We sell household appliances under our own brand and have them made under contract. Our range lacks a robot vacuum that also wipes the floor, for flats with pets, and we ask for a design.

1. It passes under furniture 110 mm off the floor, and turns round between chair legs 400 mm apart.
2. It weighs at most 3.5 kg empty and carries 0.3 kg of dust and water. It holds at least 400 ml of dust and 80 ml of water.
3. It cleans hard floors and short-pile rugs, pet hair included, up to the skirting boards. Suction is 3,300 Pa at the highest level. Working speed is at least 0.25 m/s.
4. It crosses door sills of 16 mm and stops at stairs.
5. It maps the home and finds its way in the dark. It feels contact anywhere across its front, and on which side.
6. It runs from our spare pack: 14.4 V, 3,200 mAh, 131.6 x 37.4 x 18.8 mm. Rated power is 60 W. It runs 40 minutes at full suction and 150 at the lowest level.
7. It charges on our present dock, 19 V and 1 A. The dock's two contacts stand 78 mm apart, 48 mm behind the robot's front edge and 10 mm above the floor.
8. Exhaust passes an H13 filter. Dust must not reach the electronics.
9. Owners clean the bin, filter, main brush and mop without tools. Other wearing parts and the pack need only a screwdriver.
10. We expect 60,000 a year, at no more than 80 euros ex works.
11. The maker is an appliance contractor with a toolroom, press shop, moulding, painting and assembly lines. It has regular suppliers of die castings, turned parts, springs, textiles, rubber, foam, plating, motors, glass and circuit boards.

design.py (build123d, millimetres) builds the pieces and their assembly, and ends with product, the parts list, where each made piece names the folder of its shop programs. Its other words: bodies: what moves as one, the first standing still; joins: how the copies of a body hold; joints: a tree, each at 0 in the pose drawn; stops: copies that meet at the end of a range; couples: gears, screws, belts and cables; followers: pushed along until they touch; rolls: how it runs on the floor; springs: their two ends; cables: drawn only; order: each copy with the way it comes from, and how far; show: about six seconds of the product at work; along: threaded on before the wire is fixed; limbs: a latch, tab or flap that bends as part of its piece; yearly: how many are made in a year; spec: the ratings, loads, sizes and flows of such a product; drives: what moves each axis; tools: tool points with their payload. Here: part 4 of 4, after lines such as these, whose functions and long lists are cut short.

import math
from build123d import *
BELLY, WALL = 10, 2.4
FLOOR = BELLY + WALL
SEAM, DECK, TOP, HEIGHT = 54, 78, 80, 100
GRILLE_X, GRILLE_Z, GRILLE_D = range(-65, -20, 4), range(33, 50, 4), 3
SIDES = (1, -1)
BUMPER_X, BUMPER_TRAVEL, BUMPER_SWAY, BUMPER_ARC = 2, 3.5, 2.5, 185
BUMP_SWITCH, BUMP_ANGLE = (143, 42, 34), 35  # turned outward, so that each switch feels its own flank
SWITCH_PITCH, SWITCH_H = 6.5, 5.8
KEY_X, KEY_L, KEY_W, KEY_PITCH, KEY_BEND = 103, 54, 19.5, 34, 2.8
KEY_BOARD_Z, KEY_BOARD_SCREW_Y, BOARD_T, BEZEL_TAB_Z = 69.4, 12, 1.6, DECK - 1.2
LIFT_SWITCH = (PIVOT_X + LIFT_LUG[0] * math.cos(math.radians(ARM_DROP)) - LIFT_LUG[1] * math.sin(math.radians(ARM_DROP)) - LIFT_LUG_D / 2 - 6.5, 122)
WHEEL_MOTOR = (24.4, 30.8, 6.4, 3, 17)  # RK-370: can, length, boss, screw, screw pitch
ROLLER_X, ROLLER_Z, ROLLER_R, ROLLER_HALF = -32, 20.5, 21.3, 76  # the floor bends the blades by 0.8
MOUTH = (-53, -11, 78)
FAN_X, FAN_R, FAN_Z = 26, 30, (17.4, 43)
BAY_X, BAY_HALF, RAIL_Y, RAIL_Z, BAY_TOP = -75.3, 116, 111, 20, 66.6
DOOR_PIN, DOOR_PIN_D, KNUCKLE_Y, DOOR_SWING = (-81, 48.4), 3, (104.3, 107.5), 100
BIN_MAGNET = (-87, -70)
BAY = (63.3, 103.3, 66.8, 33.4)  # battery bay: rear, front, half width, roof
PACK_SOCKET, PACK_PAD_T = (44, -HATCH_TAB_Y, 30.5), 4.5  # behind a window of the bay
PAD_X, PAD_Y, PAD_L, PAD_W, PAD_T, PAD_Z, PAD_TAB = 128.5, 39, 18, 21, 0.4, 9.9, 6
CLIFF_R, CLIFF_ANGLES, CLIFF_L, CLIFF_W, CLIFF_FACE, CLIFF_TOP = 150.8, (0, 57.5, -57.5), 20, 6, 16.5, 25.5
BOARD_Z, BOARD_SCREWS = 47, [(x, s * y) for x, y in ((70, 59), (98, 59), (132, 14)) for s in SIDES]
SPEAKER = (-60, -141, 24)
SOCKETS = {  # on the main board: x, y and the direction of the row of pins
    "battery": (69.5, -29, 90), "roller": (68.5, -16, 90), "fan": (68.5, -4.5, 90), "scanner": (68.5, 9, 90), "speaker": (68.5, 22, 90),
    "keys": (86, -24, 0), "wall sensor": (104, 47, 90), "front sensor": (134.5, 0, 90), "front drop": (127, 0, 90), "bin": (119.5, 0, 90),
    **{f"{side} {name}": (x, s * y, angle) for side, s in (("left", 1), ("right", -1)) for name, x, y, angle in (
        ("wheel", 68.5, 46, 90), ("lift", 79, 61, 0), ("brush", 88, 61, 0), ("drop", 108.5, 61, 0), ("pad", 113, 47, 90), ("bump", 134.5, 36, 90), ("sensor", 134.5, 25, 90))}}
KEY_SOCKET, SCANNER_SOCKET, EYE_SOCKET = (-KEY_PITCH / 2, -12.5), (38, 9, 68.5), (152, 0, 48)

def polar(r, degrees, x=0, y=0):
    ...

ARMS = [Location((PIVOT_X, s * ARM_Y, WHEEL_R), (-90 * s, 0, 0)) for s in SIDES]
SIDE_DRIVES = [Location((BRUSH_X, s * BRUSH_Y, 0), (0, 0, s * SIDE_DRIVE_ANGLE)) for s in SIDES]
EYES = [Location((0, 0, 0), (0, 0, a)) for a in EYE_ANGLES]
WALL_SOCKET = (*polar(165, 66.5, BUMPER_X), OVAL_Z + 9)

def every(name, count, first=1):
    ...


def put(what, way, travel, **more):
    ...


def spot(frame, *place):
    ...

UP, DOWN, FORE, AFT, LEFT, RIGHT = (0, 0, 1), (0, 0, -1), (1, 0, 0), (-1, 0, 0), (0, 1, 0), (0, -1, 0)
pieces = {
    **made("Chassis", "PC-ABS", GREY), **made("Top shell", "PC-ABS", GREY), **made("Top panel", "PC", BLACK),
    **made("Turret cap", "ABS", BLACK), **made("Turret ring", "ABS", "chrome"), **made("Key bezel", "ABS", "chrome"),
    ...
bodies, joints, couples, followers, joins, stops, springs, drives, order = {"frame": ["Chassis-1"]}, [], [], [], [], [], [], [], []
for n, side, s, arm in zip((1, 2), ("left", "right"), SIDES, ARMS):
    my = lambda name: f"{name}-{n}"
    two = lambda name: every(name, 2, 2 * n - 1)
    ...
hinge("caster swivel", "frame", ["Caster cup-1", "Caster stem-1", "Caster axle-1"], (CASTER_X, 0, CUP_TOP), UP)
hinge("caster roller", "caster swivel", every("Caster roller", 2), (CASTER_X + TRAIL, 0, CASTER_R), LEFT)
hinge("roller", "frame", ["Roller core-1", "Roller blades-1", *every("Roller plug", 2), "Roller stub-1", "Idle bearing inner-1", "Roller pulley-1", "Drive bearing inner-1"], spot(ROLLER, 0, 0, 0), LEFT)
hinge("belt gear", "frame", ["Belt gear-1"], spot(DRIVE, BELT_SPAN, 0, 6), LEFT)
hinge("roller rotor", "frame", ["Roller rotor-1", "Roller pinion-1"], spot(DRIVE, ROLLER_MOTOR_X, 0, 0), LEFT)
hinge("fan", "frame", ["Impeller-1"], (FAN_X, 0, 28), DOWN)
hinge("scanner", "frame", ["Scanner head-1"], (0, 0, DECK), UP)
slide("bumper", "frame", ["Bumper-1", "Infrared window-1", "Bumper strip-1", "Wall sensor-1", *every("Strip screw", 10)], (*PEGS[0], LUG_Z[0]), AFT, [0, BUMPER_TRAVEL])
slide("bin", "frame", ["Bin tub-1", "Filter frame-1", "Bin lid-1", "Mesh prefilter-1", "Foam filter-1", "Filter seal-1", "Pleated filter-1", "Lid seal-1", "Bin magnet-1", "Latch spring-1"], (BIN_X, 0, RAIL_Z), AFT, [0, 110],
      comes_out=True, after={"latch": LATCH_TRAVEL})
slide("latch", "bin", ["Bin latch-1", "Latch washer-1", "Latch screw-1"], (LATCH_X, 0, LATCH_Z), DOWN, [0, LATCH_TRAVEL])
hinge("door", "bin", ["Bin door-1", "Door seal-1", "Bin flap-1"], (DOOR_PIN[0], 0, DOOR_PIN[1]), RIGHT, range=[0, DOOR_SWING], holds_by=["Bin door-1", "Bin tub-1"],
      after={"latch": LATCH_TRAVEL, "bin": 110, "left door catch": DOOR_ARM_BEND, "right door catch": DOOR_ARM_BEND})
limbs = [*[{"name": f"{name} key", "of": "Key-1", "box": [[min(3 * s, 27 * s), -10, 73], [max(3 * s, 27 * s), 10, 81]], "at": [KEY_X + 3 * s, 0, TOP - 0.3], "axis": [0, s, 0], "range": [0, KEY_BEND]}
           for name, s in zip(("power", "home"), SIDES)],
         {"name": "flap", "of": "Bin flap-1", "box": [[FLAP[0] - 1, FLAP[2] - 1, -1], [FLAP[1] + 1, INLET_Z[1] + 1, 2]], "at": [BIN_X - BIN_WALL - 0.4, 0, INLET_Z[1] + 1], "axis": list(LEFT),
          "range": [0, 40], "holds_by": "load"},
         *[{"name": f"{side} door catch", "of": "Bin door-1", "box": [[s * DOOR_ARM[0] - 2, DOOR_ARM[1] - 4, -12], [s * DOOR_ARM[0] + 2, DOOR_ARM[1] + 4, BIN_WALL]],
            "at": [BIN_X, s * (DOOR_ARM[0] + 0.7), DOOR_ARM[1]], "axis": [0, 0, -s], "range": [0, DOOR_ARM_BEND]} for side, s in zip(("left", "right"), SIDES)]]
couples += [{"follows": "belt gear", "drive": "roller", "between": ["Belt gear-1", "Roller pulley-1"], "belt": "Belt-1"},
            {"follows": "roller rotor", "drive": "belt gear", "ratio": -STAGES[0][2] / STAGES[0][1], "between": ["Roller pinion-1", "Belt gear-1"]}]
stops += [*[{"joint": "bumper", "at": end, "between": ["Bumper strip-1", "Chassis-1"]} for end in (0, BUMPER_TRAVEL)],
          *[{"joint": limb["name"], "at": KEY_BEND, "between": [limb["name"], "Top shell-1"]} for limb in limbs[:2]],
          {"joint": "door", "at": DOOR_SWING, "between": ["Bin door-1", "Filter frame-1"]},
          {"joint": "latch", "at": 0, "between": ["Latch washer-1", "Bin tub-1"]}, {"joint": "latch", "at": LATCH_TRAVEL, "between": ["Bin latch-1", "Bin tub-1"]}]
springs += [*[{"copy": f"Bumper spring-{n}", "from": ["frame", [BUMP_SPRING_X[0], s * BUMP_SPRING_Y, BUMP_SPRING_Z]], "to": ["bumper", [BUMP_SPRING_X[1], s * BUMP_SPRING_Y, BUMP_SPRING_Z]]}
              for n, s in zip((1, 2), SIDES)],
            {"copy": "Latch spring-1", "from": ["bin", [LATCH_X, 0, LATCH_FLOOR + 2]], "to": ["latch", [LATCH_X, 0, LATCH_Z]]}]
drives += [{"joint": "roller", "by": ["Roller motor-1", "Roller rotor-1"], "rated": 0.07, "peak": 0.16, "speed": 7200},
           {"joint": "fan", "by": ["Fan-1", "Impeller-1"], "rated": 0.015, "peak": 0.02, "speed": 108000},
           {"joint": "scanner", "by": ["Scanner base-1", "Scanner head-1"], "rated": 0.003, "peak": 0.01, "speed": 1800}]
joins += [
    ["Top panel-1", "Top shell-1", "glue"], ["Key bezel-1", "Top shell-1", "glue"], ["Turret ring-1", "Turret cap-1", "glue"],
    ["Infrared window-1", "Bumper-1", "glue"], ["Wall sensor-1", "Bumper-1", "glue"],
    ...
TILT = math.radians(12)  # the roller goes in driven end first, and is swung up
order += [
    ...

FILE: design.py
    {"group": "bumper", "steps": [{"put": ["Bumper-1"]}, put("Wall sensor-1", RIGHT, 15), put("Infrared window-1", FORE, 70)]},
    {"group": "fan", "steps": [{"put": ["Fan-1", "Impeller-1"]}, put("Fan seal-1", UP, 10), put("Outlet seal-1", LEFT, 10)]},
    {"group": "exhaust", "steps": [{"put": ["Exhaust duct-1"]}, put("Exhaust floor-1", DOWN, 10), put("Grille seal-1", LEFT, 25)]},
    {"group": "door", "steps": [{"put": ["Bin door-1"]}, put("Bin flap-1", AFT, 15), put("Door seal-1", AFT, 15)]},
    {"group": "bin", "steps": [
        {"put": ["Bin tub-1"]}, put("@door", UP, 45, turn={"at": [DOOR_PIN[0], 0, DOOR_PIN[1]], "axis": list(RIGHT), "angle": 90}),  # laid in open, and swung shut
        put("Latch spring-1", UP, 35), put("Bin latch-1", UP, 40), put("Latch washer-1", DOWN, 15), put("Latch screw-1", DOWN, 20),
        put("Filter frame-1", UP, 30), put("Bin magnet-1", UP, 10), put("Lid seal-1", UP, 10), put("Filter seal-1", UP, 20),
        put("Mesh prefilter-1", UP, 20), put("Foam filter-1", UP, 20), put("Pleated filter-1", UP, 20), put("Bin lid-1", UP, 25)]},
    {"group": "cloth", "steps": [{"put": ["Cloth-1"]}, put("Cloth binding-1", UP, 10)]},
    {"group": "plug", "steps": [{"put": ["Tank plug-1"]}, put("Air valve-1", UP, 10)]},
    {"group": "mop", "steps": [
        {"put": ["Tank-1"]}, put(every("Wick", 3), UP, 15), put("Tank lid-1", UP, 20), put("@plug", UP, 10), put([*every("Hook tape", 3), "Front tape-1"], DOWN, 10), put("@cloth", DOWN, 10)]},
    {"put": ["Chassis-1"]}, put(every("Charging pad", 2), DOWN, 15), put(every("Drop sensor", 3), UP, 50),
    put("@left module", UP, 75), put("@right module", UP, 75), put(["Left hood-1", "Right hood-1"], UP, 45), put(every("Hood screw", 6), UP, 45),
    *[put([f"{name}-{n}", f"{name} lever-{n}"], UP, 30) for name in ("Lift switch", "Bump switch") for n in (1, 2)],
    put([*every("Lift switch screw", 2), *every("Bump switch screw", 2)], UP, 30), put(every("Arm spring", 2), UP, 20),
    *[put([f"Side gearmotor-{n}", f"Side spindle-{n}"], UP, 60) for n in (1, 2)], put(every("Gearmotor screw", 4), UP, 40),
    put("@deck", UP, 70), put(every("Deck screw", 4), UP, 50),
    put("Fan grommet-1", DOWN, 15), put("Fan pad-1", UP, 55), put("@fan", UP, 55), put("Fan washer-1", DOWN, 15), put("Fan screw-1", DOWN, 20),
    put("@exhaust", UP, 50), put(every("Exhaust screw", 2), UP, 45), put("Duct-1", UP, 25), put(every("Duct screw", 4), UP, 25),
    put(every("Front sensor", 3), UP, 30), put("Bin sensor-1", UP, 20),
    put("Speaker-1", UP, 50), put("Pack socket-1", UP, 40), put("Main board-1", UP, 25), put(every("Board screw", 6), UP, 25),
    # Top and bumper are plugged in on their long leads while they stand off, and are then closed
    put("Bin gasket-1", AFT, 65), put("@bin", AFT, 110), put("@top", UP, 40), put(every("Shell screw", 8), DOWN, 65),
    put(every("Bumper spring", 2), FORE, 20), put("@bumper", FORE, 190), put("Bumper strip-1", DOWN, 25), put(every("Strip screw", 10), DOWN, 25),
    put("Battery pad-1", DOWN, 30), {"put": ["Pack plug-1"], "path": [[24, 0, 0], [0, 0, -35]]}, put("Battery-1", DOWN, 30),
    put("@caster", DOWN, 45), put("Battery hatch-1", DOWN, 20, turn={"at": [BAY[0], 0, BELLY], "axis": list(LEFT), "angle": 45}), put(every("Hatch screw", 2), DOWN, 15),
    {"put": ["@roller"], "turn": {"at": [ROLLER_X, 2 - ROLLER_HALF, ROLLER_Z - 16], "axis": list(AFT), "angle": math.degrees(TILT)},
     "path": [[0, 3.6 * math.cos(TILT), -3.6 * math.sin(TILT)], [0, 0, -45]]},
    put("@guard", DOWN, 25), put("@left brush", DOWN, 20), put("@right brush", DOWN, 20), put(every("Brush screw", 2), DOWN, 15),
    put("@mop", DOWN, 25)]

CORES = ("red", "black", "white", "yellow", "green", "blue")


def socket(name):
    """The top of a plug on the main board."""
    return (*SOCKETS[name][:2], BOARD_Z + BOARD_T + 6)


def bundle(colours, d, row, *way, on="frame"):
    """Cores side by side along a way with rounded corners; they start from a row of pins, and their far end is on a body."""
    corners, count = [Vector(place) for place in way], len(colours)
    start = Plane(corners[0], x_dir=polar(1, row), z_dir=corners[1] - corners[0])
    spread = 0.52 * d / math.sin(math.pi / count) if count > 1 else 0
    fork = 1 / spread if count == 2 else 1  # a pair parts at both ends, to terminals 2 apart
    cores = []
    for k, colour in enumerate(colours):
        aside = start.from_local_coords(polar(spread, 360 * k / count)) - corners[0]
        through = [["frame", corners[0] + aside * fork, start.z_dir]]
        for before, corner, after in zip(corners, corners[1:], corners[2:]):
            into, out = (corner - before).normalized(), (after - corner).normalized()
            reach = (3.3 * d + spread) * math.tan(math.radians(into.get_angle(out)) / 2)
            through.append(["frame", corner - into * reach + aside, into])
            aside = aside.rotate(Axis((0, 0, 0), into.cross(out)), into.get_angle(out))
            through.append(["frame", corner + out * reach + aside, out])
        through.append([on, corners[-1] + aside * fork, out])
        cores.append({"d": d, "finish": f"{colour} plastic", "through": [[body, [round(v, 2) for v in place], [round(v, 3) for v in heading]] for body, place, heading in through]})
    return cores


def lead(name, colours, d, height, *way, on="frame"):
    """A bundle that first rises from its plug on the main board to a height."""
    plug = socket(name)
    return bundle(colours, d, SOCKETS[name][2], plug, (*plug[:2], height), *way, on=on)


# Supply: the pack gives 14.4 V (16.8 V full) through a 12 A plug in the bay, 16 AWG cores, a 10 A socket, a 10 A fuse and the main switch, a transistor.
# 4.2 A flow at full suction (5 A from a low pack), 1.25 A at the lowest level, and for moments 9.1 A with every drive at its limit.
# The controller reads the pack's current: it slows the fan to hold 60 W, and at the lowest level main brush and fan to hold 18 W.
# The power key or the dock closes the main switch and the controller holds it; a long press, a long idle or a pack under 11 V opens it. The robot is shipped off.
# The dock gives 19 V 1 A through the pads to a charger chip, which by itself holds 1 A and 16.8 V and wakes a flat pack.
# From the switched rail, step-down converters make 5 V 2 A for scanner and speaker and 3.3 V 2 A for the mapping computer; a regulator makes 3.3 V for controller, gyro and sensors.
# Wheel motors (pulsed down to 12 V, limited to 1.5 A) and their encoders: a DRV8870 bridge each, six-core "wheel" leads. The bridges brake by shorting the motors.
# Roller motor: a third bridge, limited to 2.06 A, which is 0.16 N m at the roller and 25 N in the belt; "roller" lead.
# Side gearmotors (0.4 A): a low-side transistor with shunt and diode each, "brush" leads.
# Fan (2.8 A): its own driver, fed and set through the four-core "fan" lead. Scanner (5 V 0.4 A): the mapping computer's serial port, four-core "scanner" lead.
# Drop, wall, front and bin sensors, bump and lift switches and the keys go to the controller's inputs by the leads of their names; the speaker hangs on the amplifier.
# There is no stop button: either key, a hanging wheel, a drop, a bump, a knock that the gyro feels, a missing bin or an overcurrent makes the controller switch every drive off.
KEYS_END = (KEY_X + KEY_SOCKET[0], KEY_SOCKET[1] - 2.6, KEY_BOARD_Z + BOARD_T + 1.5)
cables = [
    *lead("battery", CORES[:3], 2, 69, (PACK_SOCKET[0] - 5, PACK_SOCKET[1], 69), (PACK_SOCKET[0] - 5, PACK_SOCKET[1], PACK_SOCKET[2] + 2.65)),
    *bundle(CORES[:3], 2, 90, (PACK_SOCKET[0] + 15, *PACK_SOCKET[1:]), (67, *PACK_SOCKET[1:]), (67, 50, 30.7), (69.5, 58, 29.6)),  # the pack's own lead, long enough to lift it out
    *lead("roller", CORES[:2], 1.4, 62, (19, -41.5, 62), (19, -41.5, 39.7), (11, -41.5, 39.7)),
    *lead("fan", CORES[:4], 1.3, 63.5, (51, -10, 63.5), (51, -10, FAN_Z[1])),
    *lead("speaker", CORES[:2], 0.9, 65, (56, 16, 65), (54, -52, 65), (0, -66, 66), (-52, -92, 66), (-52, -130.4, 66), (-52, -130.4, SPEAKER[2] + 1.4)),
    *lead("bin", CORES[:3], 0.8, 63.5, (112, -30, 63.5), (95, -53, 70), (-45, -56, 70), (BAY_X + 3.9, BIN_MAGNET[1], 66), (BAY_X + 3.9, BIN_MAGNET[1], 53.6)),
    # Service loops: the top can be raised 120, and the bumper drawn 90 forward, with their leads plugged in
    *lead("scanner", CORES[:4], 0.9, 66.5, (112, 22, 66.5), (112, 38, 66.5), (52, 38, 66.5), (52, *SCANNER_SOCKET[1:]), SCANNER_SOCKET),
    *lead("keys", CORES[:4], 0.8, 66, (140, -24, 66), (140, -40, 66), (KEYS_END[0], -40, 66), (KEYS_END[0], -28, KEYS_END[2]), KEYS_END),
    *lead("wall sensor", CORES[:4], 0.8, 69, (98, 108, 69), (98, 108, 40), (*polar(163.5, 50), 40), (*polar(164, 42), 40), (*polar(164, 42), 62),
          (*polar(164, 51), 62), (*polar(164, 59), 62), (*WALL_SOCKET[:2], 62), WALL_SOCKET, on="bumper"),
    *lead("front drop", CORES[:4], 0.8, 62, (149.5, -8, 62), (149.5, -8, CLIFF_TOP + 4)),
    *lead("front sensor", CORES[:4], 0.8, 59, (*EYE_SOCKET[:2], 59), EYE_SOCKET)]
for side, s, arm in zip(("left", "right"), SIDES, ARMS):
    drop_x, drop_y = polar(CLIFF_R, s * CLIFF_ANGLES[1])
    plug_x, plug_y, plug_z = spot(arm, 9.4, 0, -WHEEL_MOTOR[1] - 7)
    motor_x, motor_y, _ = spot(SIDE_DRIVES[s < 0], 21, 0, 0)
    eye_x, eye_y, eye_z = spot(EYES[s], *EYE_SOCKET)
    cables += [
        *lead(f"{side} sensor", CORES[:4], 0.8, 64, (121, s * 46, 64), (eye_x, eye_y, 64), (eye_x, eye_y, eye_z)),
        *lead(f"{side} wheel", CORES, 1, 66, (54, s * 71, 66), (54, s * 71, 46), (plug_x, s * 76, plug_z + 4), (plug_x, plug_y, plug_z), on=f"{side} arm"),
        *lead(f"{side} lift", CORES[1:3], 0.9, 61, (66, s * 92, 61), (LIFT_SWITCH[0] + 1.5, s * 104, 61), (LIFT_SWITCH[0] + 1.5, s * (LIFT_SWITCH[1] - 6.4), 61)),
        *lead(f"{side} brush", CORES[:2], 1, 64, (motor_x + 6.5, motor_y, 64), (motor_x + 6.5, motor_y, 56)),
        *lead(f"{side} drop", CORES[:4], 0.8, 62, (108.5, s * 90, 62), (drop_x, drop_y, 62), (drop_x, drop_y, CLIFF_TOP + 4)),
        *lead(f"{side} pad", [CORES[s < 0]], 1.4, 62, (124.5, s * 51, 62), (124.5, s * 51, 34), (PAD_X - 8, s * PAD_Y, 22), (PAD_X - 8, s * PAD_Y, FLOOR + 0.55)),
        *lead(f"{side} bump", CORES[1:3], 0.9, 62, (145.5, s * 43.7, 62), (145.5, s * 43.7, BUMP_SWITCH[2] + SWITCH_H))]

product = {
    "name": "Laser-guided robot vacuum and mop",
    "yearly": 60000,
    "pieces": pieces, "bodies": bodies, "joins": joins, "joints": joints, "stops": stops, "couples": couples, "followers": followers, "springs": springs,
    "limbs": limbs, "drives": drives, "cables": cables, "order": order,
    "rolls": {"along": list(FORE), "wheels": [["left wheel", "Tyre-1"], ["right wheel", "Tyre-2"], ["caster roller", *every("Caster roller", 2)]]},
    "tools": [{"on": "Bin tub-1", "at": [-120, 0, 30], "payload_kg": 0.3}],
    "show": [{"move": {"power key": KEY_BEND}, "seconds": 0.2},
             {"move": {"power key": 0, "scanner": 720, "fan": 1440, "flap": 40, "roller": 720, "left brush": 360, "right brush": 360}, "seconds": 0.8, "steady": True},
             {"move": {"roll": 400, "caster swivel": 180, "scanner": 2880, "fan": 7200, "roller": 2880, "left brush": 1440, "right brush": 1440}, "seconds": 3, "steady": True},
             {"move": {"bumper": BUMPER_TRAVEL, "scanner": 3060}, "seconds": 0.3},
             {"move": {"roll": 200, "caster swivel": 360, "bumper": 0, "scanner": 4320, "fan": 10080, "roller": 4320, "left brush": 2160, "right brush": 2160}, "seconds": 1.7, "steady": True}],
    "spec": {"size": [None, None, HEIGHT], "grams": 3100, "volts": 14.4, "watts": 60,
             "flows": [{"of": "air", "in": [MOUTH[0] + 8, 0, BELLY], "out": [GRILLE_X[6], 160, GRILLE_Z[2]], "open": {"flap": 40}}]},
}
